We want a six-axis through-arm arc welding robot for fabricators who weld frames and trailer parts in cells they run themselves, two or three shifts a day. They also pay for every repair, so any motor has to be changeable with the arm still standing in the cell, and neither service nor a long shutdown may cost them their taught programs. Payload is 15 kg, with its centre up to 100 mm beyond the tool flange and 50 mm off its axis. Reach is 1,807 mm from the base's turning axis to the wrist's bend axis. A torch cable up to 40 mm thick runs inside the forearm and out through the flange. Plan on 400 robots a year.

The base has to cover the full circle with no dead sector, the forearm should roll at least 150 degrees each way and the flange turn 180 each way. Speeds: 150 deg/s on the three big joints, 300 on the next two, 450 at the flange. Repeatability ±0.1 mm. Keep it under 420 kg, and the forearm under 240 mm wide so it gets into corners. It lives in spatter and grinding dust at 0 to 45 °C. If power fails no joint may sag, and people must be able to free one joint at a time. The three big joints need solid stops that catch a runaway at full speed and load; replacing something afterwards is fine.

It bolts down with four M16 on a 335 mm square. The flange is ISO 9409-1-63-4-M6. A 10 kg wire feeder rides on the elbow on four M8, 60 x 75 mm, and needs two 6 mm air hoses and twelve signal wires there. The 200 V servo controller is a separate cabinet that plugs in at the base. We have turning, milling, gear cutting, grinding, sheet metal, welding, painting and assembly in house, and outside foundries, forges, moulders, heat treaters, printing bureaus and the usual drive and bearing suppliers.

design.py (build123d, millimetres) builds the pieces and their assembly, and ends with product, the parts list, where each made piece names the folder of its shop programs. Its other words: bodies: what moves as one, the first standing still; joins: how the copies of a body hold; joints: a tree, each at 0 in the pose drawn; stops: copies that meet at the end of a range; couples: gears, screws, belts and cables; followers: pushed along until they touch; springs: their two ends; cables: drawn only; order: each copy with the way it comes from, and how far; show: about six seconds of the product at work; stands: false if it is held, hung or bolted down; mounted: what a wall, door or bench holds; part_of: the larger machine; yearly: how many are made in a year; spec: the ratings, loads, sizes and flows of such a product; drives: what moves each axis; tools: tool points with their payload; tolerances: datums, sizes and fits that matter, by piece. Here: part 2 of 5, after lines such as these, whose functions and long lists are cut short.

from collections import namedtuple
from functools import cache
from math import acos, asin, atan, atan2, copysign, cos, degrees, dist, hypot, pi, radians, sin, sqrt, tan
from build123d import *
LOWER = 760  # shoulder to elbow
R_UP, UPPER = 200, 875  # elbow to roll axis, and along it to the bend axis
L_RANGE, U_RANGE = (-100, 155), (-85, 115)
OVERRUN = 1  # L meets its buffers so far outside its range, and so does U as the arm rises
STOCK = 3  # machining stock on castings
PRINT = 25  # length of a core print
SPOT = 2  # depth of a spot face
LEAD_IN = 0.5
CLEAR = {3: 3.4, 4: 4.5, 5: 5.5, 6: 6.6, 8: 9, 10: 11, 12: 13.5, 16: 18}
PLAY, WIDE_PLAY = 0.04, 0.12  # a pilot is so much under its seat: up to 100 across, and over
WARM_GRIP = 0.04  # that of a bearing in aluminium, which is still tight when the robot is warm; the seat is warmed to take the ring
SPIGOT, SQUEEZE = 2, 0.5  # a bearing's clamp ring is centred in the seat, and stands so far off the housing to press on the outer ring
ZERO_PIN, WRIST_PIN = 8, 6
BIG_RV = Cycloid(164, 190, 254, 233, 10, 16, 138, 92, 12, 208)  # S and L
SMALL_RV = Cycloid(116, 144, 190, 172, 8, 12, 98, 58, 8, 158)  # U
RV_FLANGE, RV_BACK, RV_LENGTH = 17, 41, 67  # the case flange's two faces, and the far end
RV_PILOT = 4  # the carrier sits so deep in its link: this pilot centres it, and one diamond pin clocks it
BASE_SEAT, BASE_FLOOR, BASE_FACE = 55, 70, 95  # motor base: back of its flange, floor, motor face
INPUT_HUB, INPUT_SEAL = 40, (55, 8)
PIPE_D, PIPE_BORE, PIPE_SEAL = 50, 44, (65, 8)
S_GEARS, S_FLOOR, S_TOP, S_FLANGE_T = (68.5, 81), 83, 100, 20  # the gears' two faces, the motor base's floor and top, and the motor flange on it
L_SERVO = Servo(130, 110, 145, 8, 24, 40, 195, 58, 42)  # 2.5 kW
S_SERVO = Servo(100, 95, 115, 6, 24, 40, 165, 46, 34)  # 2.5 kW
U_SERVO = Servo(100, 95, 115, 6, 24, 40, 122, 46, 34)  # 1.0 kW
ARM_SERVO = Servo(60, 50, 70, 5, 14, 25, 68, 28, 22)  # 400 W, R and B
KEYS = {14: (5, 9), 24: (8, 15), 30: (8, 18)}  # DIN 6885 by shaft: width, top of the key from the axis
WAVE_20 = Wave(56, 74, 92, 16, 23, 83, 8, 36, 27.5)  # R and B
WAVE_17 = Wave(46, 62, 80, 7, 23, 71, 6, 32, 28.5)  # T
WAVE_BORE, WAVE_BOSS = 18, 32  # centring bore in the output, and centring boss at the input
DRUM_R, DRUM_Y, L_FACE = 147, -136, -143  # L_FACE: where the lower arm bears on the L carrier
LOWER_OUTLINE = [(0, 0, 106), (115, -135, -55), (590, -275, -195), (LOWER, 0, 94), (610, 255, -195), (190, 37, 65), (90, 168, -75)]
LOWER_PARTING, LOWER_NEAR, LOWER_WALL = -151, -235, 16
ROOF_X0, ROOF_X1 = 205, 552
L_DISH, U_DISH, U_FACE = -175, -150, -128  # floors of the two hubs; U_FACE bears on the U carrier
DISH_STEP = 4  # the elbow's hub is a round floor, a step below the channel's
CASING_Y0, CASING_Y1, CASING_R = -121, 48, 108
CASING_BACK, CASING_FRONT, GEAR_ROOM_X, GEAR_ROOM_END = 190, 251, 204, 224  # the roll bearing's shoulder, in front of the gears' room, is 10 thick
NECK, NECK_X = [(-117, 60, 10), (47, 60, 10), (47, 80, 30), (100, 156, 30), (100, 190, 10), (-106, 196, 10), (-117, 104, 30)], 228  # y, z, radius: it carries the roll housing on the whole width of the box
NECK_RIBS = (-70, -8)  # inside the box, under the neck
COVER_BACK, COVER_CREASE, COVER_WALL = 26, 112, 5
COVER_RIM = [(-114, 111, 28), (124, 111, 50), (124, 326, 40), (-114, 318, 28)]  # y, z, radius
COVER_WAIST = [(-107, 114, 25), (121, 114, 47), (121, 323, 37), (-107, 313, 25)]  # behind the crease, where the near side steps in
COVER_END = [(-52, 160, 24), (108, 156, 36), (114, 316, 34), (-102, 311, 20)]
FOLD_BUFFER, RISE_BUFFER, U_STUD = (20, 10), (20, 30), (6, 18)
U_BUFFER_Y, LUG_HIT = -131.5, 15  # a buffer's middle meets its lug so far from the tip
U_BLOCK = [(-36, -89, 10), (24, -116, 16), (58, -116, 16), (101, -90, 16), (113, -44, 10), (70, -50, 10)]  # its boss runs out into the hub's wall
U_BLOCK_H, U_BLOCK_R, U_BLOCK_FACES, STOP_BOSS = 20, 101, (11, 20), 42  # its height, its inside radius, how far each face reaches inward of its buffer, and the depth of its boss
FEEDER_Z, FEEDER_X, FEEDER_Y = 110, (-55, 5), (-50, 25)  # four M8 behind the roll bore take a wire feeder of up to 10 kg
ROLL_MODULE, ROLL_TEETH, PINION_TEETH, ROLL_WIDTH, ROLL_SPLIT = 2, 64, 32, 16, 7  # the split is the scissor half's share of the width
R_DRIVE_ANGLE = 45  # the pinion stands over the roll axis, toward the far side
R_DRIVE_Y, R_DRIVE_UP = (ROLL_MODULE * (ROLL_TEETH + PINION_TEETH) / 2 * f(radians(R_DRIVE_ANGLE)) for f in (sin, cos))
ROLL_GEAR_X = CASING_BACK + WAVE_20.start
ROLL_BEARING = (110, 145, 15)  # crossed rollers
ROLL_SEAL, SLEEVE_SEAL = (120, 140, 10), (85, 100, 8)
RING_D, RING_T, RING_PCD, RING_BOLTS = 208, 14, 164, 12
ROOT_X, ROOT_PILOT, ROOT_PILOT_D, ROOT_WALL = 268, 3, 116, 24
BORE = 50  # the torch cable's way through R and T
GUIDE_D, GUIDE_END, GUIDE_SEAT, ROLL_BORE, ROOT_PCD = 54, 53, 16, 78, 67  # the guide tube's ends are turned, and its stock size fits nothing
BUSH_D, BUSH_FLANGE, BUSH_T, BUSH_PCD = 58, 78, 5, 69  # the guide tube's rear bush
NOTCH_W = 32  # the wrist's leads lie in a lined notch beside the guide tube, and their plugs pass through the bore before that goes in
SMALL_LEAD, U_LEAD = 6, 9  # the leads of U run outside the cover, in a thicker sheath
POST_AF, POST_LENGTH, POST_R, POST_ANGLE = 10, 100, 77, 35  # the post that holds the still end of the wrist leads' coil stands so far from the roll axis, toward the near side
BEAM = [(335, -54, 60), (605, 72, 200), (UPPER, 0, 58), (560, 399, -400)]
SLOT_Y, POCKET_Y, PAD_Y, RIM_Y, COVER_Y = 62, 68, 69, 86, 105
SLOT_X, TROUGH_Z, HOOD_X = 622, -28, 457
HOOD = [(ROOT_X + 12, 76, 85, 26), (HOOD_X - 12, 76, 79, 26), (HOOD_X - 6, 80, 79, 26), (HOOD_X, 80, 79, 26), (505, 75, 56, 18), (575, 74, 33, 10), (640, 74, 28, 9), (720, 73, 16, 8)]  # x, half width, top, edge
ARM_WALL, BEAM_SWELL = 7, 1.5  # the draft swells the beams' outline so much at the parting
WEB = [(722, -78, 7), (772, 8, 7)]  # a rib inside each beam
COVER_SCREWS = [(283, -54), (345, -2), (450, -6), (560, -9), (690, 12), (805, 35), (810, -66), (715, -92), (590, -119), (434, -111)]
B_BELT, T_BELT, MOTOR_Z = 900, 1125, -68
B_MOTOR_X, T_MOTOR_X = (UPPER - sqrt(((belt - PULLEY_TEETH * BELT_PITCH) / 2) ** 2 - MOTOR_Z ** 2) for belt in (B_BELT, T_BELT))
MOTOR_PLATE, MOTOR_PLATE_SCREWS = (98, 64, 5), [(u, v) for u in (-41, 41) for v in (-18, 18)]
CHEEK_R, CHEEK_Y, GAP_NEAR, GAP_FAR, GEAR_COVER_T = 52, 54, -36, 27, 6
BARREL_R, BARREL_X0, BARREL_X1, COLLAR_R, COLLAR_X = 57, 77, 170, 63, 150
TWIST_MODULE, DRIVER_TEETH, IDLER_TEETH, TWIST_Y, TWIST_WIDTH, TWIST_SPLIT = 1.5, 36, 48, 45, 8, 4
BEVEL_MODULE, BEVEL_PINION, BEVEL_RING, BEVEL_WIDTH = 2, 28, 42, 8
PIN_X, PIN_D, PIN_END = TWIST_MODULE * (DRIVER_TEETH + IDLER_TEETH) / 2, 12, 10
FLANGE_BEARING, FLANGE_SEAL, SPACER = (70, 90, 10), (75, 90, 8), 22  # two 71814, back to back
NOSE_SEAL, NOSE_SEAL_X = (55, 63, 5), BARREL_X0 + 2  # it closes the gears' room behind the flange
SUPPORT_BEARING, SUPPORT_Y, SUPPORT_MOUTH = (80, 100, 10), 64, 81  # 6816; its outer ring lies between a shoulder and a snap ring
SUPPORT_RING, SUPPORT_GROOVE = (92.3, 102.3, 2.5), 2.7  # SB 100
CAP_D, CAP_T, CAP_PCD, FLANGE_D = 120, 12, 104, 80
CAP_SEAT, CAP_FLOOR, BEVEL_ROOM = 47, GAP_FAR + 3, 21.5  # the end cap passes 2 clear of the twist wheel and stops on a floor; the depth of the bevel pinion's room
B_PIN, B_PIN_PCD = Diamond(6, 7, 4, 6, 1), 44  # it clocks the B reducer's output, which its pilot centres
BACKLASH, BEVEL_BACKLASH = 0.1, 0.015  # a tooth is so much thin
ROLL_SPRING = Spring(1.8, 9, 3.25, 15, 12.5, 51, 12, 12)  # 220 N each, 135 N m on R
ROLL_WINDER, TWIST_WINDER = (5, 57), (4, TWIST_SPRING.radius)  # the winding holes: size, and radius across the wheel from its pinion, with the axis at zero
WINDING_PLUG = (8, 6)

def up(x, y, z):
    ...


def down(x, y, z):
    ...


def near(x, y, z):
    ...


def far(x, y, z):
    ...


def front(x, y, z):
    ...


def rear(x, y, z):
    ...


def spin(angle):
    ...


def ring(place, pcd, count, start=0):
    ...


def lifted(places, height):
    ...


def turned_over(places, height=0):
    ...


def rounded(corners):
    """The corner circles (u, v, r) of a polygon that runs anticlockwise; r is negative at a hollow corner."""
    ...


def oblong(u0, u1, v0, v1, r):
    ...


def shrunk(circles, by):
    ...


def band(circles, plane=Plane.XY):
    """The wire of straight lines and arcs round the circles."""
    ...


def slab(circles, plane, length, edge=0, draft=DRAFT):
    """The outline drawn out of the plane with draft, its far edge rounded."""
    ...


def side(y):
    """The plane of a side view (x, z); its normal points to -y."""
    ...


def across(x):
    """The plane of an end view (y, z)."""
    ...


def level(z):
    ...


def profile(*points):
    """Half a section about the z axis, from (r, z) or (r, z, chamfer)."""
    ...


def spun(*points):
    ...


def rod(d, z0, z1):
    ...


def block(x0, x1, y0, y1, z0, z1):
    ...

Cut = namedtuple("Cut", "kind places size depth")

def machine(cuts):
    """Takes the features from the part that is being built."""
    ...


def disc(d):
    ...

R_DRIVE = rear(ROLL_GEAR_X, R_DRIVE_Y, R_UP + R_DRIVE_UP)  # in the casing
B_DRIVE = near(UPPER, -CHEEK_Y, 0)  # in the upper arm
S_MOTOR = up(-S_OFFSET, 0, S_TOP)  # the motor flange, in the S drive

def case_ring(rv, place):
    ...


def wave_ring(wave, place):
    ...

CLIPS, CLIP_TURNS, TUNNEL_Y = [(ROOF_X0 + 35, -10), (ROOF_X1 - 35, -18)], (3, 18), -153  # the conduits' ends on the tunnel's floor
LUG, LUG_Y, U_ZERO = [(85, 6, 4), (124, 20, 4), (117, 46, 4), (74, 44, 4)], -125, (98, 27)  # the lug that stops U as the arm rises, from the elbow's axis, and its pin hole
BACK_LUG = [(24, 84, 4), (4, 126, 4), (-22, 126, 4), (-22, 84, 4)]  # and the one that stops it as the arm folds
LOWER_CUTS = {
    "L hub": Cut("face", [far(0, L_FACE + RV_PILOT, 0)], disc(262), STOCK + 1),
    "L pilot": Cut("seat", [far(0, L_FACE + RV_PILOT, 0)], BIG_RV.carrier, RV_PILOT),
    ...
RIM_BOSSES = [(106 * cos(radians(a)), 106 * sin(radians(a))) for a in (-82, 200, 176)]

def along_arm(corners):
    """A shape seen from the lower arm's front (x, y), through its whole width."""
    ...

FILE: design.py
@cache
def lower_arm_skin():
    parting = side(LOWER_PARTING)
    with BuildPart() as skin:
        add(slab(LOWER_OUTLINE, parting, 95))
        add(along_arm([(-200, -300, 5), (950, -300, 5), (950, -163, 5), (800, -170, 200), (ROOF_X1 + 8, LOWER_NEAR, 60), (ROOF_X0 - 12, LOWER_NEAR, 60), (50, -196, 200), (-200, -194, 5)]), mode=Mode.SUBTRACT)
        fillet([e for e in skin.edges() if max((e @ 0).Y, (e @ 1).Y) < LOWER_PARTING - 5 and (e.geom_type != GeomType.LINE)], 9)
        add(slab(LOWER_OUTLINE, parting, -8, 5))
        add(slab(disc(256), parting, 9, 5))
        add(slab(disc(256), parting, LOWER_PARTING - L_FACE - RV_PILOT - STOCK))
        add(slab([(LOWER, 0, 98)], parting, LOWER_PARTING - U_FACE - RV_PILOT - STOCK))
        for corners in (LUG, BACK_LUG):
            lug = rounded([(LOWER + x, z, r) for x, z, r in corners])
            add([slab(lug, parting, 3, 2), slab(lug, parting, LOWER_PARTING - LUG_Y, 2)])
        add([slab([(513, -74, 14)], parting, length, 3) for length in (26, -6)])  # boss on the front flank
        add([slab([(x, z, 10)], parting, 38, 3) for x, z in RIM_BOSSES])
    return skin.part


@cache
def lower_arm_cores():
    """The two dished hubs and the harness tunnel between them."""
    with BuildPart() as core:
        add(slab(shrunk(LOWER_OUTLINE, LOWER_WALL + 1), side(-270), -130, draft=0))
        add(along_arm([(-200, L_DISH, 5), (95, L_DISH, 80), (185, TUNNEL_Y, 80), (600, TUNNEL_Y, 80), (660, U_DISH - DISH_STEP, 80), (950, U_DISH - DISH_STEP, 5), (950, -100, 5), (-200, -100, 5)]), mode=Mode.SUBTRACT)
        fillet([e for e in core.edges() if min((e @ 0).Y, (e @ 1).Y) > -200 and not (e.geom_type == GeomType.LINE and abs((e % 0).Z) > 0.99)], 6)
        add(slab([(LOWER, 0, LOWER_OUTLINE[3][2] - LOWER_WALL - 2)], side(U_DISH - 3 * DISH_STEP), -3 * DISH_STEP, 3))
        add(along_arm([(ROOF_X0, -290, 4), (ROOF_X1, -290, 4), (ROOF_X1, LOWER_NEAR + 10, 4), (ROOF_X0, LOWER_NEAR + 10, 4)]), mode=Mode.SUBTRACT)
    return [core.part]


def make_lower_arm():
    with BuildPart() as arm:
        add(lower_arm_skin())
        add(lower_arm_cores(), mode=Mode.SUBTRACT)
        machine(LOWER_CUTS)
    return arm.part


# ================================================================ elbow
def u_stop(angle, root, tip, way, buffer):
    """The foot of the buffer that a lug's flank meets at this angle of U: z points at the lug, and x outward along that flank."""
    along = Pos(*tip[:2]) * spin(degrees(atan2(tip[1] - root[1], tip[0] - root[0])))
    return near(0, U_BUFFER_Y, 0) * spin(90 - angle) * along * Pos(-LUG_HIT, way * buffer[1]) * Rot(way * 90, 0, 0)


def block_face(stop, inward):
    """The two circles between which the U face's outline runs along an end of the stop block."""
    return [(*tuple((stop * Pos(u, 0, r)).position)[::2], r) for u, r in ((-inward, -3), (30, 20))]


U_SEAT = U_FACE + BASE_SEAT
ELBOW_SCREWS = [(-97, 264), (-2, 300), (70, 128), (-30, 128)]
JUNCTION, JUNCTION_SCREWS = rear(CASING_BACK, -72, 208), [(u, 0) for u in (-52, 52)]  # the holder of the harness's plugs
ELBOW_SCREW_X = CASING_BACK - 58  # where their heads bear in the cover
R_GREASE, R_GREASE_PITCH = up(210, -36, 327), 104  # the inlet, and the outlet over the pinion
R_PORTS = [R_GREASE, R_GREASE * Pos(0, R_GREASE_PITCH)]
U_STOPS = [u_stop(U_RANGE[0], BACK_LUG[3], BACK_LUG[2], 1, FOLD_BUFFER), u_stop(U_RANGE[1] + OVERRUN, LUG[0], LUG[1], -1, RISE_BUFFER)]
BLOCK_REAR, BLOCK_FRONT = map(block_face, U_STOPS, U_BLOCK_FACES)
R_ZERO = 96  # the roll axis's pin holes stand so far over it
R_WINDING = up(0, 0, R_UP) * Rot(-R_DRIVE_ANGLE, 0, 0) * rear(CASING_BACK, 0, -ROLL_WINDER[1])
POST = up(0, 0, R_UP) * Rot(POST_ANGLE, 0, 0) * rear(CASING_BACK, 0, POST_R)
CASING_CUTS = {
    "block top": Cut("face", [near(0, CASING_Y0 - U_BLOCK_H, 0)], shrunk(U_BLOCK, -STOCK), STOCK + 1),
    "U face": Cut("face", [near(0, CASING_Y0, 0)], [(0, 0, U_BLOCK_R), *BLOCK_FRONT, (120, 50, 25), (0, 0, CASING_R + 4), *BLOCK_REAR[::-1]], U_BLOCK_H + 1),
    "U stops": Cut("tap", U_STOPS, U_STUD[0], U_STUD[1] + 2),
    "U zero hole": Cut("ream", [near(-U_ZERO[1], CASING_Y0, U_ZERO[0])], WRIST_PIN, 10),
    "R zero hole": Cut("ream", [front(CASING_FRONT, 0, R_UP + R_ZERO)], WRIST_PIN, 10),
    "feeder pad": Cut("face", [up(0, 0, FEEDER_Z)], oblong(FEEDER_X[0] - 26, FEEDER_X[1] + 28, FEEDER_Y[0] - 24, FEEDER_Y[1] + 26, 11), STOCK + 2),
    "feeder screws": Cut("tap", [up(x, y, FEEDER_Z) for x in FEEDER_X for y in FEEDER_Y], 8, 14),
    "U well": Cut("flat", [near(0, CASING_Y0, 0)], SMALL_RV.flange + 4, U_SEAT - CASING_Y0),
    "U pilot": Cut("seat", [near(0, U_SEAT, 0)], SMALL_RV.cup, 30),
    "U case screws": Cut("tap", case_ring(SMALL_RV, near(0, U_SEAT, 0)), 8, 20),
    "ring face": Cut("face", [front(CASING_FRONT, 0, R_UP)], disc(224), STOCK + 3),
    "bearing seat": Cut("seat", [front(CASING_FRONT, 0, R_UP)], ROLL_BEARING[1] - WARM_GRIP, SPIGOT + ROLL_BEARING[2]),
    "bearing shoulder": Cut("flat", [front(CASING_FRONT, 0, R_UP)], ROLL_BEARING[1] - 9, CASING_FRONT - GEAR_ROOM_END + 5),
    "retaining ring room": Cut("flat", [front(GEAR_ROOM_X + 1, 0, R_UP)], SLEEVE_SEAL[1] + 2, 7),
    "ring screws": Cut("tap", ring(front(CASING_FRONT, 0, R_UP), RING_PCD, RING_BOLTS, R_DRIVE_ANGLE), 5, 14),
    "cover face": Cut("face", [Plane.YZ.location * down(0, 0, CASING_BACK)], oblong(-128, 140, -340, -CASING_R - 2.5, 1), STOCK + 3),
    "sleeve seal": Cut("seat", [rear(CASING_BACK, 0, R_UP)], SLEEVE_SEAL[1], 12),
    "R pilot": Cut("seat", [rear(CASING_BACK, R_DRIVE_Y, R_UP + R_DRIVE_UP)], WAVE_20.body, 15),
    "R reducer screws": Cut("tap", wave_ring(WAVE_20, R_DRIVE * Pos(0, 0, WAVE_20.start)), 4, 8.5),
    "cover screws": Cut("tap", [rear(CASING_BACK, y, z) for y, z in ELBOW_SCREWS], 6, 14),
    "junction screws": Cut("tap", [JUNCTION * Pos(u, v) for u, v in JUNCTION_SCREWS], 4, 8.5),
    "post": Cut("tap", [POST], 6, 12),
    "winding port": Cut("fine", [R_WINDING], WINDING_PLUG[0], GEAR_ROOM_X - CASING_BACK + 2),
    "grease seat": Cut("face", [R_GREASE], [(0, 0, 18), (0, R_GREASE_PITCH, 18)], STOCK + 1),
    "grease ports": Cut("fine", R_PORTS, 10, 10),
    "grease ways": Cut("drill", R_PORTS, 6, 52),
}


@cache
def casing_skin():
    bulge = [(0, 0, CASING_R - 5), *rounded([(20, -100, 30), (128, -66, 120), (227, 0, 36), (227, 103, 12), (0, 103, 30)])[1:4]]
    egg = [(0, R_UP, CASING_R + 2), (R_DRIVE_Y, R_UP + R_DRIVE_UP, 50)]
    with BuildPart() as skin:
        add(slab(shrunk(bulge, -1), side(0), -CASING_Y0 - 3, 8, 1))
        add(slab(shrunk(bulge, -1), side(0), -CASING_Y1, 8, 1))
        add(slab(disc(2 * CASING_R + 2), side(0), -CASING_Y0 + STOCK, 2, 1))
        add(slab(disc(2 * CASING_R + 2), side(0), -CASING_Y1, 8, 1))
        add(slab(rounded([(y, z - 16 * (z < R_UP), r) for y, z, r in COVER_RIM]), across(CASING_BACK - STOCK), 23, 5, 0))
        add(slab(egg, across(CASING_BACK), 42, 10, 0))
        add(slab([(0, R_UP, CASING_R)], across(CASING_BACK), CASING_FRONT + STOCK - CASING_BACK, 4, 0))
        add(slab([(0, 0, 13), (0, R_GREASE_PITCH, 13)], Plane(R_GREASE).offset(-39), 39 + STOCK))
        add(slab(rounded(NECK), across(CASING_BACK - STOCK), NECK_X - CASING_BACK + STOCK, 9, 0))
        haunch = rounded([(120, 90, 4), (200, 90, 4), (200, 109, 4), (172, 109, 60), (120, 101, 4)])  # behind the neck
        add([slab(haunch, side(0), reach, 3, 0.5) for reach in (-CASING_Y0 - 5, 2 - CASING_Y1)])
        add(Solid.make_loft([band(oblong(*sizes, 9), side(y)) for y, *sizes in ((CASING_Y1 - 8, 110, NECK_X - 2, 24, 102), (98, 178, 207, 88, 109))], ruled=True))  # and a bracket under its far side
        pad = oblong(FEEDER_X[0] - 15, FEEDER_X[1] + 17, 70, FEEDER_Z + STOCK + 1, 7)
        add([slab(pad, side(0), 13 - FEEDER_Y[0], 3, 1), slab(pad, side(0), -FEEDER_Y[1] - 14, 3, 1)])
        add(slab(rounded([(50, -40, 8), (122, -40, 8), (131, 13, 60), (132, 50, 14), (108, 60, 14), (50, 40, 8)]), side(CASING_Y0 + 8), 8 + STOCK))  # land in front of the hub
        add([slab([(x, z, 6)], side(CASING_Y0 + 6), 5.5, 1.5) for x, z in ((197, 16), (186, -4), (164, 12))])  # and three low bosses
        add(slab(U_BLOCK, side(CASING_Y0 + STOP_BOSS), STOP_BOSS + U_BLOCK_H + STOCK, 0, 1))
    return skin.part


@cache
def casing_cores():
    """The U reducer's well with the motor's recess and the hollow in front of it, the roll gears' room, and the undercut behind the stop block's boss."""
    with BuildPart() as well:
        r, seat, cup = SMALL_RV.flange / 2 - 1, U_SEAT - STOCK, SMALL_RV.cup / 2 - STOCK
        add(spun((0, -155), (r - 2, -155), (r, CASING_Y0 - STOCK), (r, seat), (cup, seat), (cup, seat + 28), (r, seat + 36), (r, CASING_Y1), (r - 2, 80), (0, 80)).moved(far(0, 0, 0)))
        hollow = rounded([(70, -66, 10), (124, -57, 110), (217, 5, 27), (217, 84, 10), (70, 93, 10)])
        add(slab(hollow, side(CASING_Y1 - 9), CASING_Y1 - CASING_Y0 - 21, 6, 0) - rod(2 * CASING_R, CASING_Y0, U_SEAT + 33).moved(far(0, 0, 0)))
        add([slab(rounded([(225, -5, 4), (225, 100, 4), (110, 100, 4)]), side(y + 6), 12, 3, 0) for y in NECK_RIBS], mode=Mode.SUBTRACT)
    with BuildPart() as gears:
        add(spun((0, 160), (47, 160), (47, GEAR_ROOM_X), (90, GEAR_ROOM_X, 4), (90, GEAR_ROOM_END - 10), (76, GEAR_ROOM_END), (65, GEAR_ROOM_END), (65, CASING_FRONT + 30), (0, CASING_FRONT + 30)).moved(front(0, 0, R_UP)))
        add(spun((0, 160), (34, 160), (34, GEAR_ROOM_X), (38, GEAR_ROOM_X), (38, GEAR_ROOM_END + 1, 3), (0, GEAR_ROOM_END + 1)).moved(front(0, R_DRIVE_Y, R_UP + R_DRIVE_UP)))
        for y, z in (ELBOW_SCREWS[-1], tuple(POST.position)[1:]):  # bosses keep every thread out of the grease
            add(slab([(y, z, 7), (y * 1.2, R_UP + (z - R_UP) * 1.2, 10)], across(CASING_BACK), 40, draft=0), mode=Mode.SUBTRACT)
        jacket = oblong(120, CASING_FRONT + 40, 70, 355, 8)  # the roll housing's outside has no draft, and is formed by this core too
        add(slab(jacket, side(0), 145).fuse(slab(jacket, side(0), -145)).cut(casing_skin()))
    behind_stop = slab(shrunk(U_BLOCK, -16), side(0), -CASING_Y0 - STOP_BOSS + 1).cut(casing_skin(), well.part)
    return [well.part, gears.part, behind_stop.solids().sort_by(SortBy.VOLUME)[-1]]


def make_casing():
    with BuildPart() as casing:
        add(casing_skin())
        add(casing_cores(), mode=Mode.SUBTRACT)
        machine(CASING_CUTS)
    return casing.part


INLET = Plane((97, -135, 140), z_dir=(0.1, -0.88, -0.47)).location  # where the conduit enters the cover, clear of the lower arm's lug
SPOUT_R, SPOUT_LENGTH, GROMMET = 28, 70, (48, 12)
USER_SOCKET, AIR_UNIONS = rear(COVER_BACK, -66, 286), [rear(COVER_BACK, y, z) for y, z in ((-40, 250), (-16, 266))]
U_GLANDS = [rear(COVER_BACK, y, z) for y, z in ((60, 208), (88, 184))]
BUSH_AT = rear(COVER_BACK, 0, R_UP)
BUSH_SCREWS = ring(up(0, 0, 0), BUSH_PCD, 3)
ELBOW_COVER_CUTS = {
    "rim": Cut("face", [Plane.YZ.location * Pos(0, 0, CASING_BACK)], oblong(-145, 140, 90, 340, 45), STOCK + 1),
    "screws": Cut("drill", turned_over(CASING_CUTS["cover screws"].places), CLEAR[6], CASING_BACK - ELBOW_SCREW_X + 2),
    "back": Cut("face", [Plane.YZ.location * down(0, 0, COVER_BACK)], oblong(-125, 130, -336, -140, 45), STOCK + 1),
    "screw wells": Cut("flat", [rear(COVER_BACK, y, z) for y, z in ELBOW_SCREWS], 12, ELBOW_SCREW_X - COVER_BACK),
    "bush seat": Cut("seat", [BUSH_AT], BUSH_D, 10),
    "bush screws": Cut("tap", [BUSH_AT * p for p in BUSH_SCREWS], 4, 9),
    "glands": Cut("fine", U_GLANDS, 25, 9),
    "socket": Cut("fine", [USER_SOCKET], 16, 9),
    "unions": Cut("fine", AIR_UNIONS, 12, 9),
    "inlet face": Cut("face", [INLET], disc(2 * SPOUT_R + 4), SPOT + 1),
    "inlet": Cut("flat", [INLET], *GROMMET),
}


def cover_shell(inset, start, end):
    """From the rim, straight to the crease, and tapering to the back."""
    rim, back = shrunk(rounded(COVER_RIM), inset), shrunk(rounded(COVER_END), inset)
    waist, x = shrunk(rounded(COVER_WAIST), inset), COVER_CREASE + inset / 3
    past = [tuple(a + (b - a) * 7 / (x - end) for a, b in zip(p, q)) for p, q in zip(waist, back)]
    sections = ((rim, start), (shrunk(rim, 2), x + 12), (waist, x + 5), (past, x - 8), (back, end))
    return Solid.make_loft([band(outline, across(at)) for outline, at in sections], ruled=True)


@cache
def elbow_cover_skin():
    with BuildPart() as skin:
        add([cover_shell(0, CASING_BACK + STOCK, COVER_BACK - STOCK), spun((0, -SPOUT_LENGTH), (SPOUT_R + 5, -SPOUT_LENGTH), (SPOUT_R, SPOT), (0, SPOT)).moved(INLET)])
        add(slab(oblong(-110, -52, 246, 312, 9), across(COVER_CREASE - 2), COVER_BACK - STOCK - COVER_CREASE + 2, 0, 1))  # the block that carries the socket
        add(slab(oblong(50, COVER_CREASE - 6, -107, -62, 7), level(300), 26, 4, 4))  # with a pad on top
    return skin.part


@cache
def elbow_cover_cores():
    rim = CASING_BACK + STOCK
    with BuildPart() as core:
        add([cover_shell(COVER_WALL + 1, rim, COVER_BACK + COVER_WALL + 1), spun((0, -SPOUT_LENGTH - 2), (SPOUT_R - 1, -SPOUT_LENGTH - 2), (SPOUT_R - 5, -21), (19, -17), (19, SPOT + 3), (0, SPOT + 3)).moved(INLET)])
        add([slab([(y, z, 10), (y * 1.3, R_UP + (z - R_UP) * 1.3, 12)], across(rim), -170, draft=-0.5) for y, z in ELBOW_SCREWS], mode=Mode.SUBTRACT)
        add(slab(shrunk(rounded(COVER_RIM), COVER_WALL), across(rim), PRINT, draft=5))
        add(slab(oblong(-160, -62, 92, 212, 8), across(rim), 40 - rim).cut(elbow_cover_skin()))  # forms the spout's outside
    over_block = slab(oblong(-125, -45, 240, 345, 8), across(rim), COVER_BACK - rim, draft=0).cut(elbow_cover_skin(), core.part)  # forms the block's front and its pad
    return [core.part, over_block.solids().sort_by(SortBy.VOLUME)[-1]]


def make_elbow_cover():
    with BuildPart() as cover:
        add(elbow_cover_skin())
        add(elbow_cover_cores(), mode=Mode.SUBTRACT)
        machine(ELBOW_COVER_CUTS)
    return cover.part


# ================================================================ upper arm
B_MOTOR, T_MOTOR = near(B_MOTOR_X, -PAD_Y, MOTOR_Z), far(T_MOTOR_X, PAD_Y, MOTOR_Z)  # z out of the beam
ROOT = rear(ROOT_X + ROOT_PILOT, 0, 0)
ROOT_SCREWS = ring(ROOT, ROOT_PCD, 12, 195)[1:-1]  # the two lowest places are the wrist leads' way
TUBE_SCREW, TUBE_SCREW_LENGTH = far(ROOT_X + ROOT_PILOT + GUIDE_SEAT / 2, GUIDE_END / 2, 0), 10  # it fixes the guide tube
B_ZERO = (-13, -76)  # the bend axis's pin hole in the lug under the near tip
PAD = oblong(-MOTOR_PLATE[0] / 2, MOTOR_PLATE[0] / 2, -MOTOR_PLATE[1] / 2, MOTOR_PLATE[1] / 2, 12)

UPPER_CUTS = {
    "near rim": Cut("face", [near(0, -RIM_Y, 0)], shrunk(BEAM, -6), STOCK + 1),
    "near cover screws": Cut("tap", [near(x, -RIM_Y, z) for x, z in COVER_SCREWS], 4, 11),
    "B motor pad": Cut("face", [B_MOTOR], shrunk(PAD, -1), RIM_Y - PAD_Y),
    "B plate screws": Cut("tap", [B_MOTOR * Pos(u, v) for u, v in MOTOR_PLATE_SCREWS], 5, 11),
    "B well": Cut("flat", [near(UPPER, -RIM_Y, 0)], WAVE_20.flange + 4, RIM_Y - CHEEK_Y - WAVE_20.start),
    "B pilot": Cut("seat", [B_DRIVE * Pos(0, 0, WAVE_20.start)], WAVE_20.body, 12),
    "B reducer screws": Cut("tap", wave_ring(WAVE_20, B_DRIVE * Pos(0, 0, WAVE_20.start)), 4, 10),
    "far rim": Cut("face", [far(0, RIM_Y, 0)], [(x, -z, r + 6) for x, z, r in BEAM[::-1]], STOCK + 1),
    "far cover screws": Cut("tap", [far(x, RIM_Y, z) for x, z in COVER_SCREWS], 4, 11),
    "T motor pad": Cut("face", [T_MOTOR], shrunk(PAD, -1), RIM_Y - PAD_Y),
    "T plate screws": Cut("tap", [T_MOTOR * Pos(u, v) for u, v in MOTOR_PLATE_SCREWS], 5, 11),
    "support well": Cut("flat", [far(UPPER, RIM_Y, 0)], SUPPORT_BEARING[1] + 3, RIM_Y - SUPPORT_MOUTH),
    "support seat": Cut("seat", [far(UPPER, SUPPORT_MOUTH, 0)], SUPPORT_BEARING[1] - WARM_GRIP, SUPPORT_MOUTH - SUPPORT_Y),  # bored in line with the B pilot
    "support shoulder": Cut("flat", [far(UPPER, SUPPORT_MOUTH, 0)], SUPPORT_BEARING[1] - 5, SUPPORT_MOUTH - SLOT_Y + 3),
    "ring groove": Cut("groove", [far(UPPER, SUPPORT_Y + SUPPORT_BEARING[2] + SUPPORT_GROOVE, 0)], SUPPORT_RING[1], SUPPORT_GROOVE),
    "root face": Cut("face", [rear(ROOT_X, 0, 0)], disc(182), STOCK + 3),
    "root pilot": Cut("seat", [rear(ROOT_X, 0, 0)], ROOT_PILOT_D, ROOT_PILOT),
    "root bore": Cut("flat", [ROOT], BORE, ROOT_WALL),
    "tube seat": Cut("seat", [ROOT], GUIDE_END + 0.1, GUIDE_SEAT),
    "root screws": Cut("tap", ROOT_SCREWS, 6, 15),
    "tube screw way": Cut("drill", lifted([TUBE_SCREW], 60), CLEAR[5], 48),
    "tube screw": Cut("tap", lifted([TUBE_SCREW], 12), 5, 14),
    "R zero hole": Cut("ream", [rear(ROOT_X, 0, R_ZERO)], WRIST_PIN, 32),
    "B zero hole": Cut("ream", [near(UPPER + B_ZERO[0], -76, B_ZERO[1])], WRIST_PIN, 16),
}


def screw_boss(x, z):
    """A boss with a web to the nearest place on the rim."""
    wall = min((edge.closest_points(Vector(x, z))[0] for edge in band(BEAM).edges()), key=lambda p: dist((x, z), (p.X, p.Y)))
    return [(x, z, 6), (wall.X, wall.Y, 9)]


def rim_room(inset, y, depth, edge=0):
    """The belt room inside a beam's or a cover's rim, less the screw bosses."""
    room = slab(shrunk(BEAM, inset), side(y), depth, edge, 2)
    return room.cut(*[slab(screw_boss(x, z), side(y), depth * 1.2, draft=-2) for x, z in COVER_SCREWS])


@cache
def upper_arm_skin():
    with BuildPart() as skin:
        for way in (1, -1):
            add(slab(shrunk(BEAM, -BEAM_SWELL), side(0), way * (RIM_Y + STOCK), draft=1))
            add(slab(rounded([(684, 5, 8), (806, 5, 8), (790, 64, 12), (728, 58, 16)]), side(0), way * 75, 6))
            add(slab(rounded([(838, -40, 4), (848, -88, 6), (876, -92, 6), (892, -40, 4)]), side(0), way * 76, 3))  # lugs under the tips
            add(slab(oblong(ROOT_X + 2, ROOT_X + 30, 70, 112, 6), side(0), way * 36, 3))  # and on the root
            add(slab(oblong(343, 385, 30, 44, 5), side(-way * 70), way * 9, 2))  # pad on the hood's side
        add(spun((0, 0), (86, 0), (86, ROOT_WALL + STOCK, 4), (0, ROOT_WALL + STOCK)).moved(front(ROOT_X - STOCK, 0, 0)))
        add(Solid.make_loft([band(rounded([(-w, -25, 3), (w, -25, 3), (w, top - 2, r), (0, top, 500), (-w, top - 2, r)]), across(x)) for x, w, top, r in HOOD], ruled=True))
        for way, motor in ((1, B_MOTOR), (-1, T_MOTOR)):
            add(rim_room(ARM_WALL, -way * (RIM_Y + STOCK), -way * (RIM_Y + STOCK - POCKET_Y), 3), mode=Mode.SUBTRACT)
            add(slab(PAD, Plane(motor).offset(-4), 4 + STOCK))
            add(slab([(UPPER, 0, 56)], side(-way * SLOT_Y), 15 if way > 0 else SLOT_Y - SUPPORT_MOUTH - 1, 2))
    return skin.part


@cache
def upper_arm_cores():
    """The torch cable's way from the root to the fork, and the wrist motors' room under it."""
    slot = oblong(SLOT_X, UPPER + 100, -SLOT_Y, SLOT_Y, 45)
    with BuildPart() as way:
        add(slab(oblong(-SLOT_Y, SLOT_Y, TROUGH_Z, 71, 16), across(ROOT_X + ROOT_WALL), 420, draft=0))
        add(block(HOOD_X - 4, 720, -SLOT_Y, SLOT_Y, 20, 110))
        add(slab(slot, level(-150), 260, draft=0))
        add(block(732, 784, -80, 80, 51, 120), mode=Mode.SUBTRACT)  # the bridge that guides the torch cable
        add(spun((0, -PRINT), (83, -PRINT), (86, 0), (BORE / 2 - 2, 0), (BORE / 2 - 2, 35), (0, 35)).moved(front(ROOT_X - STOCK, 0, 0)))
        add(slab(oblong(-NOTCH_W / 2 - 1, NOTCH_W / 2 + 1, -ROLL_BORE / 2 - 2, -10, 5), across(ROOT_X - 10), 62, draft=0))
        add([slab(WEB, side(sign * (SLOT_Y + 2)), sign * 6, 2, 10) for sign in (1, -1)], mode=Mode.SUBTRACT)
        for y, d, reach in ((-50, WAVE_20.body, 50), (50, SUPPORT_BEARING[1] - 5, -50)):
            add(slab([(UPPER, 0, d / 2 - STOCK + 1)], side(y), reach))
    with BuildPart() as room:
        add([slab(shrunk(BEAM, ARM_WALL - BEAM_SWELL), side(0), sign * (SLOT_Y - 1), draft=1) for sign in (1, -1)])  # it follows the skin's draft, for an even floor
        add(block(ROOT_X + ROOT_WALL, SLOT_X + 40, -80, 80, -150, TROUGH_Z - 6), mode=Mode.INTERSECT)
        add(slab(shrunk(slot, -ARM_WALL), level(-150), 260, draft=0), mode=Mode.SUBTRACT)
        for motor in (B_MOTOR, T_MOTOR):
            add(slab(oblong(-34, 34, -32.5, 32.5, 5), Plane(motor).offset(-12), 45, draft=0.5))
    return [way.part, room.part - way.part]


def make_upper_arm():
    with BuildPart() as arm:
        add(upper_arm_skin())
        add(upper_arm_cores(), mode=Mode.SUBTRACT)
        machine(UPPER_CUTS)
    return arm.part


COVER_SEAT = RIM_Y + 11  # where the cover screws' heads bear


def belt_cover_cuts(way):
    """way: -1 for the near cover, 1 for the far one."""
    out, inward = (near, far) if way < 0 else (far, near)
    return {
        "rim": Cut("face", [inward(0, way * RIM_Y, 0)], oblong(250, 960, -150, 150, 45), STOCK + 1),
        "screws": Cut("drill", [out(x, way * COVER_SEAT, z) for x, z in COVER_SCREWS], CLEAR[4], COVER_SEAT - RIM_Y + 0.1),
        "screw wells": Cut("flat", [out(x, way * (COVER_Y + 1), z) for x, z in COVER_SCREWS], 8, COVER_Y + 1 - COVER_SEAT),
    }


def belt_cover_skin(way):
    return slab(BEAM, side(way * (RIM_Y - STOCK)), -way * (COVER_Y - RIM_Y + STOCK), 7)


@cache
def belt_cover_cores(way):
    rim = way * (RIM_Y - STOCK)
    with BuildPart() as core:
        add([rim_room(6, rim, -way * (COVER_Y - RIM_Y + STOCK - 4.5), 3), slab(shrunk(BEAM, 5), side(rim), way * PRINT, draft=5)])
    return [core.part]


def belt_cover(way):
    with BuildPart() as cover:
        add(belt_cover_skin(way))
        add(belt_cover_cores(way), mode=Mode.SUBTRACT)
        machine(belt_cover_cuts(way))
    return cover.part


def make_near_cover():
    return belt_cover(-1)


def make_far_cover():
    return belt_cover(1)


# ================================================================ wrist
CHEEK = [(0, 0, CHEEK_R), (PIN_X, 0, CHEEK_R)]
GEAR_COVER_SCREWS = [(-44, 0), (-10, -43), (-10, 43), (42, -45), (42, 45), (92, -36), (92, 36)]
GEAR_COVER_PINS = [(16, -44), (16, 44)]
BEARING_X1 = BARREL_X1 - SPIGOT
BEARING_X = BEARING_X1 - 2 * FLANGE_BEARING[2] - SPACER  # the shoulder behind the flange's bearings
RING_ROOM_X = NOSE_SEAL_X + NOSE_SEAL[2]
B_OUTPUT = ring(far(0, GAP_NEAR - 1, 0), WAVE_20.out_pcd, 6)
CAP_TURN, WRIST_PLUG = 30, 8
WRIST_PORTS = [near(0, TWIST_Y + 2, 0) * Rot(0, 0, 140) * front(CHEEK_R - 1, 0, 0), front(COLLAR_X + 5, 0, 0) * Rot(0, 0, -70) * front(COLLAR_R - 1, 0, 0)]  # grease goes in at the spur gears, and out between the flange's bearings
WRIST_CUTS = {
    "cover face": Cut("face", [far(0, CHEEK_Y, 0)], oblong(-70, 126, -70, 70, 11), STOCK + 3),
    "gear room": Cut("pocket", [far(0, CHEEK_Y, 0)], [(0, 0, 31), (PIN_X, 0, 39.5)], CHEEK_Y - TWIST_Y + 0.8),
    "bevel room": Cut("flat", [far(PIN_X, CHEEK_Y, 0)], 64, BEVEL_ROOM),
    "cap seat": Cut("seat", [far(0, TWIST_Y - 0.8, 0)], CAP_SEAT, TWIST_Y - 0.8 - CAP_FLOOR),
    "pin": Cut("ream", [far(PIN_X, CHEEK_Y - BEVEL_ROOM, 0)], PIN_END, 8),
    "cover screws": Cut("tap", [far(x, CHEEK_Y, z) for x, z in GEAR_COVER_SCREWS], 4, 12),
    "cover pins": Cut("ream", [far(x, CHEEK_Y, z) for x, z in GEAR_COVER_PINS], 5, 7),
    "output screw seats": Cut("flat", lifted(B_OUTPUT, CAP_FLOOR - GAP_NEAR + 1), 10.5, CAP_FLOOR - GAP_NEAR + 1),  # through the end cap's floor
    "output pilot": Cut("seat", [near(0, -CHEEK_Y - 3, 0)], WAVE_20.output, 3),
    "output dowel": Cut("ream", ring(near(0, -CHEEK_Y, 0), B_PIN_PCD, 1, 30), B_PIN.shank, B_PIN.length + 1),
    "B zero hole": Cut("ream", [near(-B_ZERO[1], -CHEEK_Y - 3, B_ZERO[0])], WRIST_PIN, 10),
    "T zero hole": Cut("ream", ring(front(BARREL_X1, 0, 0), CAP_PCD, 1), WRIST_PIN, 8),
    "grease ports": Cut("fine", lifted(WRIST_PORTS, 2), WRIST_PLUG, 12),
    "grease ways": Cut("drill", WRIST_PORTS, 4, 22),
    "output screws": Cut("drill", turned_over(B_OUTPUT, -CHEEK_Y - GAP_NEAR + 1), CLEAR[5], 20),
    "cap face": Cut("face", [front(BARREL_X1, 0, 0)], disc(2 * COLLAR_R + 8), STOCK + 3),
    "bearing seat": Cut("seat", [front(BARREL_X1, 0, 0)], FLANGE_BEARING[1], BARREL_X1 - BEARING_X),
    "ring room": Cut("flat", [front(BARREL_X1, 0, 0)], 87, BARREL_X1 - RING_ROOM_X),
    "bore": Cut("flat", [front(RING_ROOM_X, 0, 0)], BORE + 2, 14),
    "nose room": Cut("flat", [front(RING_ROOM_X, 0, 0)], NOSE_SEAL[0] + 2, 8),
    "nose seal": Cut("seat", [front(RING_ROOM_X, 0, 0)], *NOSE_SEAL[1:]),
    "cap screws": Cut("tap", ring(front(BARREL_X1, 0, 0), CAP_PCD, 6, CAP_TURN), 5, 12),
}


@cache
def wrist_skin():
    with BuildPart() as skin:
        add(slab([(0, 0, 46), (BARREL_X0 + 4, 0, 33)], side(0), CHEEK_Y + 3, 6))
        add(slab(shrunk(CHEEK, -1), side(0), -CHEEK_Y - STOCK))
        add(spun((0, BARREL_X0), (BARREL_R, BARREL_X0, 4), (BARREL_R, COLLAR_X - 3), (COLLAR_R, COLLAR_X, 1.5), (COLLAR_R, BARREL_X1 + STOCK), (0, BARREL_X1 + STOCK)).moved(front(0, 0, 0)))
        lug = rounded([(112, -45, 3), (126, -67, 6), (156, -67, 4), (156, -45, 3)])  # under the barrel
        add([slab(lug, side(0), way * 16, 3) for way in (1, -1)])
        add(slab([(90, -28, 12)], side(-35), CHEEK_Y + 2 - 35, 3))  # boss on the near side
    return skin.part


@cache
def wrist_cores():
    """The gap between the cheeks, and the barrel's bore."""
    with BuildPart() as core:
        add(slab(oblong(-80, BARREL_X0, GAP_NEAR, GAP_FAR, 8), level(-75), 150, draft=0))
        add(spun((0, 60), (23, 60), (23, RING_ROOM_X + 2), (40.5, RING_ROOM_X + 2, 3), (40.5, BARREL_X1 + STOCK), (COLLAR_R, BARREL_X1 + STOCK), (COLLAR_R - 3, BARREL_X1 + PRINT), (0, BARREL_X1 + PRINT)).moved(front(0, 0, 0)))
    return [core.part]


def make_wrist_body():
    with BuildPart() as body:
        add(wrist_skin())
        add(wrist_cores(), mode=Mode.SUBTRACT)
        machine(WRIST_CUTS)
    return body.part


# ================================================================ gears
def involute(angle):
    return tan(angle) - angle


def half_tooth(module, teeth, radius, backlash):
    """Half the angle that a 20 degree involute tooth takes at that radius."""
    pitch_r = module * teeth / 2
    return pi / 2 / teeth - backlash / 2 / pitch_r + involute(radians(20)) - involute(acos(min(pitch_r * cos(radians(20)) / radius, 1)))


def lash(module, teeth):
    """The angle from the middle of a mesh's play to its end."""
    return degrees(2 * BACKLASH / module / teeth)


def spring_places(spring, z, turn=0):
    return ring(up(0, 0, z), 2 * spring.radius, spring.places, turn + 360 / spring.places * (1 if spring.count < spring.places else 0.5))[:spring.count]


def spring_pockets(spring, places):
    """Each half of the wheel takes half of a spring, and bears on one of its ends."""
    half = spring.outer / 2 + 1.6
    return {"spring pockets": Cut("pocket", places, oblong(-half, half, -spring.fitted / 2, spring.free - spring.fitted / 2, 1.6), spring.outer / 2 + 0.1)}


def winding_hole(winder, face, depth):
    return {"winding hole": Cut("ream", [face * Pos(winder[1], 0)], winder[0], depth)}


def spur(module, teeth, z):
    """A spur gear's outline, with a tooth on +x and round roots."""
    radii = [module * (teeth / 2 + k) for k in (-1, 0, 1)]
    flank = lambda k, way: [Vector(r, 0, z).rotate(Axis.Z, degrees(2 * pi * k / teeth + way * half_tooth(module, teeth, r, BACKLASH))) for r in radii]
    edges = []
    for k in range(teeth):
        rising, falling, following = flank(k, -1), flank(k, 1)[::-1], flank(k + 1, -1)
        root = Vector(module * (teeth / 2 - 1.25), 0, z).rotate(Axis.Z, 360 * (k + 0.5) / teeth)
        edges += [Edge.make_three_point_arc(*rising), Edge.make_line(rising[2], falling[0]), Edge.make_three_point_arc(*falling), Edge.make_three_point_arc(falling[2], root, following[0])]
    return Face(Wire(edges))


def cut_teeth(module, teeth, z0, z1):
    """Cuts the tooth gaps into the blank that is being built."""
    extrude(Face(band(disc(module * (teeth + 6)), level(z0)), [spur(module, teeth, z0).outer_wire()]), z1 - z0, (0, 0, 1), mode=Mode.SUBTRACT)


def keyway(shaft, z0, z1, play=0.3):
    """With no play it is the key, which is drawn in one with its shaft."""
    width, top = KEYS[shaft]
    return block(0, top + play, -width / 2, width / 2, z0, z1)


def bevel_teeth(teeth, mate):
    """Straight bevel teeth about z with their apex at the origin, and the (r, z) of their roots at the small and the large end.
    The pair is lapped, and set to 0.03 of backlash by the shim behind the ring and the thrust washers of the pinion."""
    cone, reach = atan(teeth / mate), BEVEL_MODULE * hypot(teeth, mate) / 2
    virtual = teeth / cos(cone)
    at = lambda height, w=0: Vector(reach * sin(cone) + height * cos(cone), w, reach * cos(cone) - height * sin(cone))
    flank = lambda way: [at(k * BEVEL_MODULE, way * (r := BEVEL_MODULE * (virtual / 2 + k)) * half_tooth(BEVEL_MODULE, virtual, r, BEVEL_BACKLASH)) for k in (-1.5, -0.8, 0, 0.95)]
    ends = []
    for k in (0.995, 1.005 - BEVEL_WIDTH / reach):
        left, right = [p * k for p in flank(-1)], [p * k for p in flank(1)[::-1]]
        ends.append(Wire([Edge.make_line(*left[:2]), Edge.make_three_point_arc(*left[1:]), Edge.make_line(left[3], right[0]),
                          Edge.make_three_point_arc(*right[:3]), Edge.make_line(*right[2:]), Edge.make_line(right[3], left[0])]))
    tooth, root = Solid.make_loft(ends, ruled=True), at(-1.25 * BEVEL_MODULE)
    return [tooth.rotate(Axis.Z, 360 * k / teeth) for k in range(teeth)], [(root.X * k, root.Z * k) for k in (1 - BEVEL_WIDTH / reach, 1)]


# ================================================================ turned pieces but for the stop pin, bearing ring, cap and flange
# A section is (r, z) or (r, z, chamfer): from the low end's inner corner outward, up the outside and down the bore.
C = LEAD_IN


def motor_base_section(rv, servo):
    cup, seal = (rv.cup - WIDE_PLAY) / 2, INPUT_SEAL[0] / 2
    return [(rv.body / 2, RV_BACK, C), (rv.flange / 2, RV_BACK, 1), (rv.flange / 2, BASE_SEAT, C), (cup, BASE_SEAT), (cup, BASE_FACE, 1), (servo.spigot / 2, BASE_FACE, C),
            (servo.spigot / 2, BASE_FACE - 6), (24, BASE_FACE - 6), (24, BASE_FLOOR + INPUT_SEAL[1]), (seal, BASE_FLOOR + INPUT_SEAL[1]), (seal, BASE_FLOOR, C), (rv.body / 2, BASE_FLOOR)]


def grease_ports(rv, servo):
    """Two, beside the motor's flats and clear of its plugs."""
    return ring(up(0, 0, BASE_FACE), (servo.flange + rv.cup) / 2 - 3, 2, 90 * (rv is BIG_RV))


def motor_base_cuts(rv, servo):
    return {"case screws": Cut("drill", case_ring(rv, up(0, 0, BASE_SEAT)), CLEAR[rv.bolt], BASE_SEAT - RV_BACK + 1),
            "motor screws": Cut("tap", ring(up(0, 0, BASE_FACE), servo.pcd, 4, 45), servo.bolt, 15),
            "grease ports": Cut("fine", grease_ports(rv, servo), 10, 10),
            "grease ways": Cut("drill", grease_ports(rv, servo), 6, BASE_FACE - BASE_FLOOR + 1),
            "weep groove": Cut("pocket", [up(0, 0, BASE_FACE) * Rot(0, 0, -70)], [(22, 0, 3.5), (servo.flange / 2 + 9, 0, 3.5)], 8)}  # what passes the seal runs out here, not into the motor


def turned_piece(section, cuts=None):
    with BuildPart() as piece:
        revolve(profile(*section), Axis.Z)
        if cuts:
            machine(cuts)
    return piece.part


def make_large_motor_base():
    return turned_piece(motor_base_section(BIG_RV, L_SERVO), motor_base_cuts(BIG_RV, L_SERVO))


def make_small_motor_base():
    return turned_piece(motor_base_section(SMALL_RV, U_SERVO), motor_base_cuts(SMALL_RV, U_SERVO))


S_BASE = [*motor_base_section(BIG_RV, S_SERVO)[:4], ((BIG_RV.cup - WIDE_PLAY) / 2, S_TOP, 1), (PIPE_D / 2 + 1, S_TOP, C), (PIPE_D / 2 + 1, S_FLOOR + PIPE_SEAL[1]),
          (PIPE_SEAL[0] / 2, S_FLOOR + PIPE_SEAL[1]), (PIPE_SEAL[0] / 2, S_FLOOR, C), (BIG_RV.body / 2, S_FLOOR)]
S_FLANGE_SCREWS, S_FLANGE_DOWELS = ([Rot(0, 0, way * angle) * Pos(37, 0, 0) for angle in angles for way in (1, -1)] for angles in ((30, 105), (68,)))
S_PORT = up(-10, 70, S_TOP)
S_BASE_CUTS = {"input way": Cut("flat", [S_MOTOR], INPUT_HUB + 2, S_TOP - RV_LENGTH),
               "flange screws": Cut("tap", [S_MOTOR * p for p in S_FLANGE_SCREWS], 6, 10),
               "flange dowels": Cut("ream", [S_MOTOR * p for p in S_FLANGE_DOWELS], 5, 6),
               "case screws": motor_base_cuts(BIG_RV, S_SERVO)["case screws"],
               "grease port": Cut("fine", [S_PORT], 10, 10),
               "grease way": Cut("drill", [S_PORT], 6, S_TOP - S_FLOOR + 1)}


def make_s_motor_base():
    return turned_piece(S_BASE, S_BASE_CUTS)


S_FLANGE_BAR, S_FLANGE_WELL = 25, 12.5  # its screws' heads lie under the motor's spigot
S_SEAL = S_MOTOR * up(0, 0, S_FLANGE_T - 6 - INPUT_SEAL[1])
S_FLANGE_CUTS = {"top": Cut("face", [up(0, 0, S_FLANGE_T)], disc(1.5 * S_SERVO.flange), STOCK),
                 "underside": Cut("face", [down(0, 0, 0)], disc(1.5 * S_SERVO.flange), STOCK),
                 "motor pilot": Cut("seat", [up(0, 0, S_FLANGE_T)], S_SERVO.spigot, 6),
                 "hub way": Cut("flat", [up(0, 0, S_FLANGE_T - 6)], INPUT_HUB + 2, S_FLANGE_T - 5),
                 "seal seat": Cut("seat", [up(0, 0, S_FLANGE_T - 6)], *INPUT_SEAL),  # from above, so that the underside is whole and seals 5 wide on the motor base
                 "screw wells": Cut("flat", lifted(S_FLANGE_SCREWS, S_FLANGE_T - 6), 11, S_FLANGE_WELL - 6),
                 "screws": Cut("drill", lifted(S_FLANGE_SCREWS, S_FLANGE_T - S_FLANGE_WELL), CLEAR[6], 9),
                 "motor screws": Cut("tap", ring(up(0, 0, S_FLANGE_T), S_SERVO.pcd, 4, 45), S_SERVO.bolt, 13),
                 "dowels": Cut("ream", turned_over(S_FLANGE_DOWELS), 5, 7)}


def make_s_motor_flange():
    with BuildPart() as flange:
        with BuildSketch(across(-S_SERVO.flange / 2)), Locations((0, S_FLANGE_T / 2)):
            Rectangle(S_SERVO.flange, S_FLANGE_BAR)
        extrude(amount=S_SERVO.flange)
        machine(S_FLANGE_CUTS)
    return flange.part


R_MOTOR_Z = WAVE_20.end + 16
R_BASE = [(WAVE_BOSS / 2, WAVE_20.end, C), (WAVE_20.flange / 2, WAVE_20.end, C), (WAVE_20.flange / 2, R_MOTOR_Z, C), (ARM_SERVO.spigot / 2, R_MOTOR_Z, C), (ARM_SERVO.spigot / 2, R_MOTOR_Z - 4), (WAVE_BOSS / 2, R_MOTOR_Z - 4)]
R_BASE_CUTS = {"reducer screws": Cut("drill", wave_ring(WAVE_20, up(0, 0, R_MOTOR_Z)), CLEAR[4], 17),
               "motor screws": Cut("tap", ring(up(0, 0, R_MOTOR_Z), ARM_SERVO.pcd, 4, 45), 5, 11)}


def make_r_motor_base():
    return turned_piece(R_BASE, R_BASE_CUTS)


# The roll shaft's pieces have their z along the roll axis, from the elbow.
ROLL_FRONT = CASING_FRONT - SPIGOT
ROLL_BACK = ROLL_FRONT - ROLL_BEARING[2]  # the bearing's two faces
SHAFT_END, SHAFT_WEB, GEAR_PCD = ROOT_X + ROOT_PILOT, 12, 98
SLEEVE_D, SLEEVE_X0, SLEEVE_X1 = SLEEVE_SEAL[0] - PLAY, CASING_BACK - 4, ROLL_BACK - 1.8  # the ground end that carries the gears
ROLL_SHAFT = [(ROLL_BORE / 2, SLEEVE_X0, 1), (SLEEVE_D / 2, SLEEVE_X0, 1), (SLEEVE_D / 2, SLEEVE_X1), (ROLL_BEARING[0] / 2, SLEEVE_X1, C),
              (ROLL_BEARING[0] / 2, ROLL_FRONT), (ROLL_SEAL[0] / 2, ROLL_FRONT), (ROLL_SEAL[0] / 2, ROOT_X - 1, 1), ((ROOT_PILOT_D - WIDE_PLAY) / 2, ROOT_X - 1),
              ((ROOT_PILOT_D - WIDE_PLAY) / 2, SHAFT_END, C), (GUIDE_D / 2 + 1, SHAFT_END), (GUIDE_D / 2 + 1, SHAFT_END - SHAFT_WEB, 1), (ROLL_BORE / 2, SHAFT_END - SHAFT_WEB)]
ROLL_SHAFT_CUTS = {"root screws": Cut("drill", ring(up(0, 0, SHAFT_END), ROOT_PCD, 12, 15)[1:-1], CLEAR[6], SHAFT_WEB + 1),
                   "notch": Cut("pocket", [up(0, 0, SHAFT_END)], oblong(GUIDE_D / 2 - 10, ROLL_BORE / 2 + 1, -NOTCH_W / 2, NOTCH_W / 2, 4.5), SHAFT_WEB + 1),
                   "gear screws": Cut("tap", ring(down(0, 0, SLEEVE_X1), GEAR_PCD, ROLL_SPRING.count), 5, 9)}
RETAINER = (83.4, 92, 1.5)
RETAINER_X = ROLL_GEAR_X - RETAINER[2] - 0.1
RING_GROOVE = (RETAINER[0], RETAINER_X, ROLL_GEAR_X - 0.05)


def make_roll_shaft():
    with BuildPart() as shaft:
        revolve(profile(*ROLL_SHAFT), Axis.Z)
        add(rod(RETAINER[1], *RING_GROOVE[1:]) - rod(*RING_GROOVE), mode=Mode.SUBTRACT)
        machine(ROLL_SHAFT_CUTS)
    return shaft.part


GUIDE_X0, GUIDE_X1, GUIDE_TURNED = COVER_BACK - 1.5, SHAFT_END + GUIDE_SEAT, 18  # it turns with the arm, and its rear end runs in the bush
GUIDE_NOSE = [(GUIDE_END / 2 - 0.6, 0), (GUIDE_END / 2, -2), (GUIDE_END / 2, -GUIDE_TURNED), (GUIDE_D / 2, -GUIDE_TURNED - 2)]  # each end from its face, with a lead-in to both diameters


def make_guide_tube():
    return turned_piece([(BORE / 2, GUIDE_X0), *((r, GUIDE_X0 - z) for r, z in GUIDE_NOSE), *((r, GUIDE_X1 + z) for r, z in GUIDE_NOSE[::-1]), (BORE / 2, GUIDE_X1)])


# The liner keeps the wrist's leads off the steel and the casting. In its tail a band clamp squeezes them side by side onto the guide tube. Its x points to the notch.
LINER_X0, LINER_X1, LINER_W, LINER_WALL = SLEEVE_X0 - 20, ROOT_X + ROOT_WALL + 3, NOTCH_W - 1, 2.5
LEAD_R, LEAD_ANGLES, BAND_W = GUIDE_D / 2 + SMALL_LEAD / 2 + 0.1, (-18, -6, 6, 18), 9
TAIL_R = LEAD_R + SMALL_LEAD / 2 + LINER_WALL
BAND_WAY = [(0, 0, GUIDE_D / 2), (29.5, 4 - LINER_W / 2, 4), (0, 0, TAIL_R), (29.5, LINER_W / 2 - 4, 4)]


def make_lead_liner():
    r, inner = ROLL_BORE / 2 - 0.4, LINER_W / 2 - LINER_WALL
    with BuildPart() as liner:
        revolve(profile((GUIDE_D / 2 + 0.3, SLEEVE_X0 - 3), (r + 3.5, SLEEVE_X0 - 3), (r + 3.5, SLEEVE_X0), (r, SLEEVE_X0), (r, LINER_X1, 0.5), (GUIDE_D / 2 + 0.3, LINER_X1)), Axis.Z)
        extrude(Face(band(BAND_WAY, level(LINER_X0))), SLEEVE_X0 - 3 - LINER_X0, (0, 0, 1))
        add(block(0, ROLL_BORE, -LINER_W / 2, LINER_W / 2, LINER_X0, LINER_X1), mode=Mode.INTERSECT)
        add([rod(GUIDE_D + 0.6, LINER_X0, LINER_X1), rod(GUIDE_D + 2, LINER_X0, SLEEVE_X0 - 3)], mode=Mode.SUBTRACT)
        grip, loose = TAIL_R - LINER_WALL, r - LINER_WALL
        way = spun((0, LINER_X0), (grip + 1, LINER_X0), (grip, LINER_X0 + 3), (grip, SLEEVE_X0 - 3), (loose, SLEEVE_X0 + 6), (loose, LINER_X1 - 4), (loose + 1, LINER_X1), (0, LINER_X1))
        add(way & block(0, ROLL_BORE, -inner, inner, LINER_X0, LINER_X1), mode=Mode.SUBTRACT)
    return liner.part


BUSH_BORE = GUIDE_END + 0.5
GUIDE_BUSH = [(BUSH_BORE / 2, -12, 1), (BUSH_D / 2 - 0.03, -12, C), (BUSH_D / 2 - 0.03, 0), (BUSH_FLANGE / 2, 0), (BUSH_FLANGE / 2, BUSH_T, C), (BORE / 2, BUSH_T, 2), (BORE / 2, 2), (BUSH_BORE / 2, 2)]
GUIDE_BUSH_CUTS = {"screws": Cut("drill", lifted(BUSH_SCREWS, BUSH_T), CLEAR[4], BUSH_T + 1)}


def make_guide_bush():
    return turned_piece(GUIDE_BUSH, GUIDE_BUSH_CUTS)


ROLL_TIP, ROLL_MIDDLE = ROLL_MODULE * (ROLL_TEETH / 2 + 1), ROLL_GEAR_X + ROLL_SPLIT
ROLL_GEAR = [(SLEEVE_SEAL[0] / 2, ROLL_MIDDLE, C), (ROLL_TIP, ROLL_MIDDLE, C), (ROLL_TIP, ROLL_GEAR_X + ROLL_WIDTH), (59, ROLL_GEAR_X + ROLL_WIDTH), (59, ROLL_BACK),
             (ROLL_BEARING[0] / 2 + 0.3, ROLL_BACK), (ROLL_BEARING[0] / 2 + 0.3, ROLL_BACK - 2), (SLEEVE_SEAL[0] / 2, ROLL_BACK - 2, C)]
ROLL_GEAR_SCREWS, ROLL_GEAR_WELL = ring(down(0, 0, ROLL_MIDDLE), GEAR_PCD, ROLL_SPRING.count, 180 / ROLL_SPRING.count), 10  # their heads lie under the springs
ROLL_GEAR_CUTS = {"screws": Cut("drill", ROLL_GEAR_SCREWS, CLEAR[5], ROLL_BACK - ROLL_MIDDLE - 1), "screw wells": Cut("flat", ROLL_GEAR_SCREWS, 9, ROLL_GEAR_WELL),
                  **spring_pockets(ROLL_SPRING, turned_over(spring_places(ROLL_SPRING, ROLL_MIDDLE))), **winding_hole(ROLL_WINDER, spin(180) * down(0, 0, ROLL_MIDDLE), 6)}


def wheel_section(bore, tip, z0, z1):
    return [(bore / 2, z0, 0.3), (tip, z0, C), (tip, z1, C), (bore / 2, z1, 0.3)]


def gear_piece(section, module, teeth, z0, z1, cuts):
    with BuildPart() as gear:
        revolve(profile(*section), Axis.Z)
        cut_teeth(module, teeth, z0, z1)
        machine(cuts)
    return gear.part


def make_roll_gear():
    return gear_piece(ROLL_GEAR, ROLL_MODULE, ROLL_TEETH, ROLL_MIDDLE, ROLL_GEAR_X + ROLL_WIDTH, ROLL_GEAR_CUTS)


ROLL_WIND = -2 * lash(ROLL_MODULE, ROLL_TEETH)  # the scissor half stands so far round from its wheel
ROLL_SCISSOR = wheel_section(SLEEVE_SEAL[0], ROLL_TIP, ROLL_GEAR_X, ROLL_MIDDLE - PLAY)
ROLL_SCISSOR_CUTS = {**spring_pockets(ROLL_SPRING, spring_places(ROLL_SPRING, ROLL_MIDDLE, -ROLL_WIND)), **winding_hole(ROLL_WINDER, spin(180) * up(0, 0, ROLL_MIDDLE), ROLL_SPLIT + 1)}


def make_roll_scissor():
    return gear_piece(ROLL_SCISSOR, ROLL_MODULE, ROLL_TEETH, ROLL_GEAR_X, ROLL_MIDDLE - PLAY, ROLL_SCISSOR_CUTS)


@cache
def make_spring(spring):
    return make_bush(spring.outer - 2 * spring.wire, spring.outer, spring.fitted)


def output_gear_section(module, teeth, width):
    """A gear on a strain-wave reducer's output, centred by a spigot."""
    tip, spigot = module * (teeth / 2 + 1), (WAVE_BORE - PLAY) / 2
    return [(0, -width), (tip, -width, C), (tip, 0), (spigot, 0), (spigot, 3, C), (0, 3)]


PINION = output_gear_section(ROLL_MODULE, PINION_TEETH, ROLL_WIDTH)
PINION_CUTS = {"screws": Cut("drill", ring(down(0, 0, -ROLL_WIDTH), WAVE_20.out_pcd, 6), CLEAR[5], ROLL_WIDTH + 1),
               "screw wells": Cut("flat", ring(down(0, 0, -ROLL_WIDTH), WAVE_20.out_pcd, 6), 10, 5.5)}
DRIVER = output_gear_section(TWIST_MODULE, DRIVER_TEETH, TWIST_WIDTH)
DRIVER_CUTS = {"screws": Cut("drill", ring(down(0, 0, -TWIST_WIDTH), WAVE_17.out_pcd, 6), CLEAR[5], TWIST_WIDTH + 1)}


def make_roll_pinion():
    return gear_piece(PINION, ROLL_MODULE, PINION_TEETH, -ROLL_WIDTH, 0, PINION_CUTS)


def make_twist_driver():
    return gear_piece(DRIVER, TWIST_MODULE, DRIVER_TEETH, -TWIST_WIDTH, 0, DRIVER_CUTS)


BEVEL_HUB, IDLER_TIP = 30, TWIST_MODULE * (IDLER_TEETH / 2 + 1)
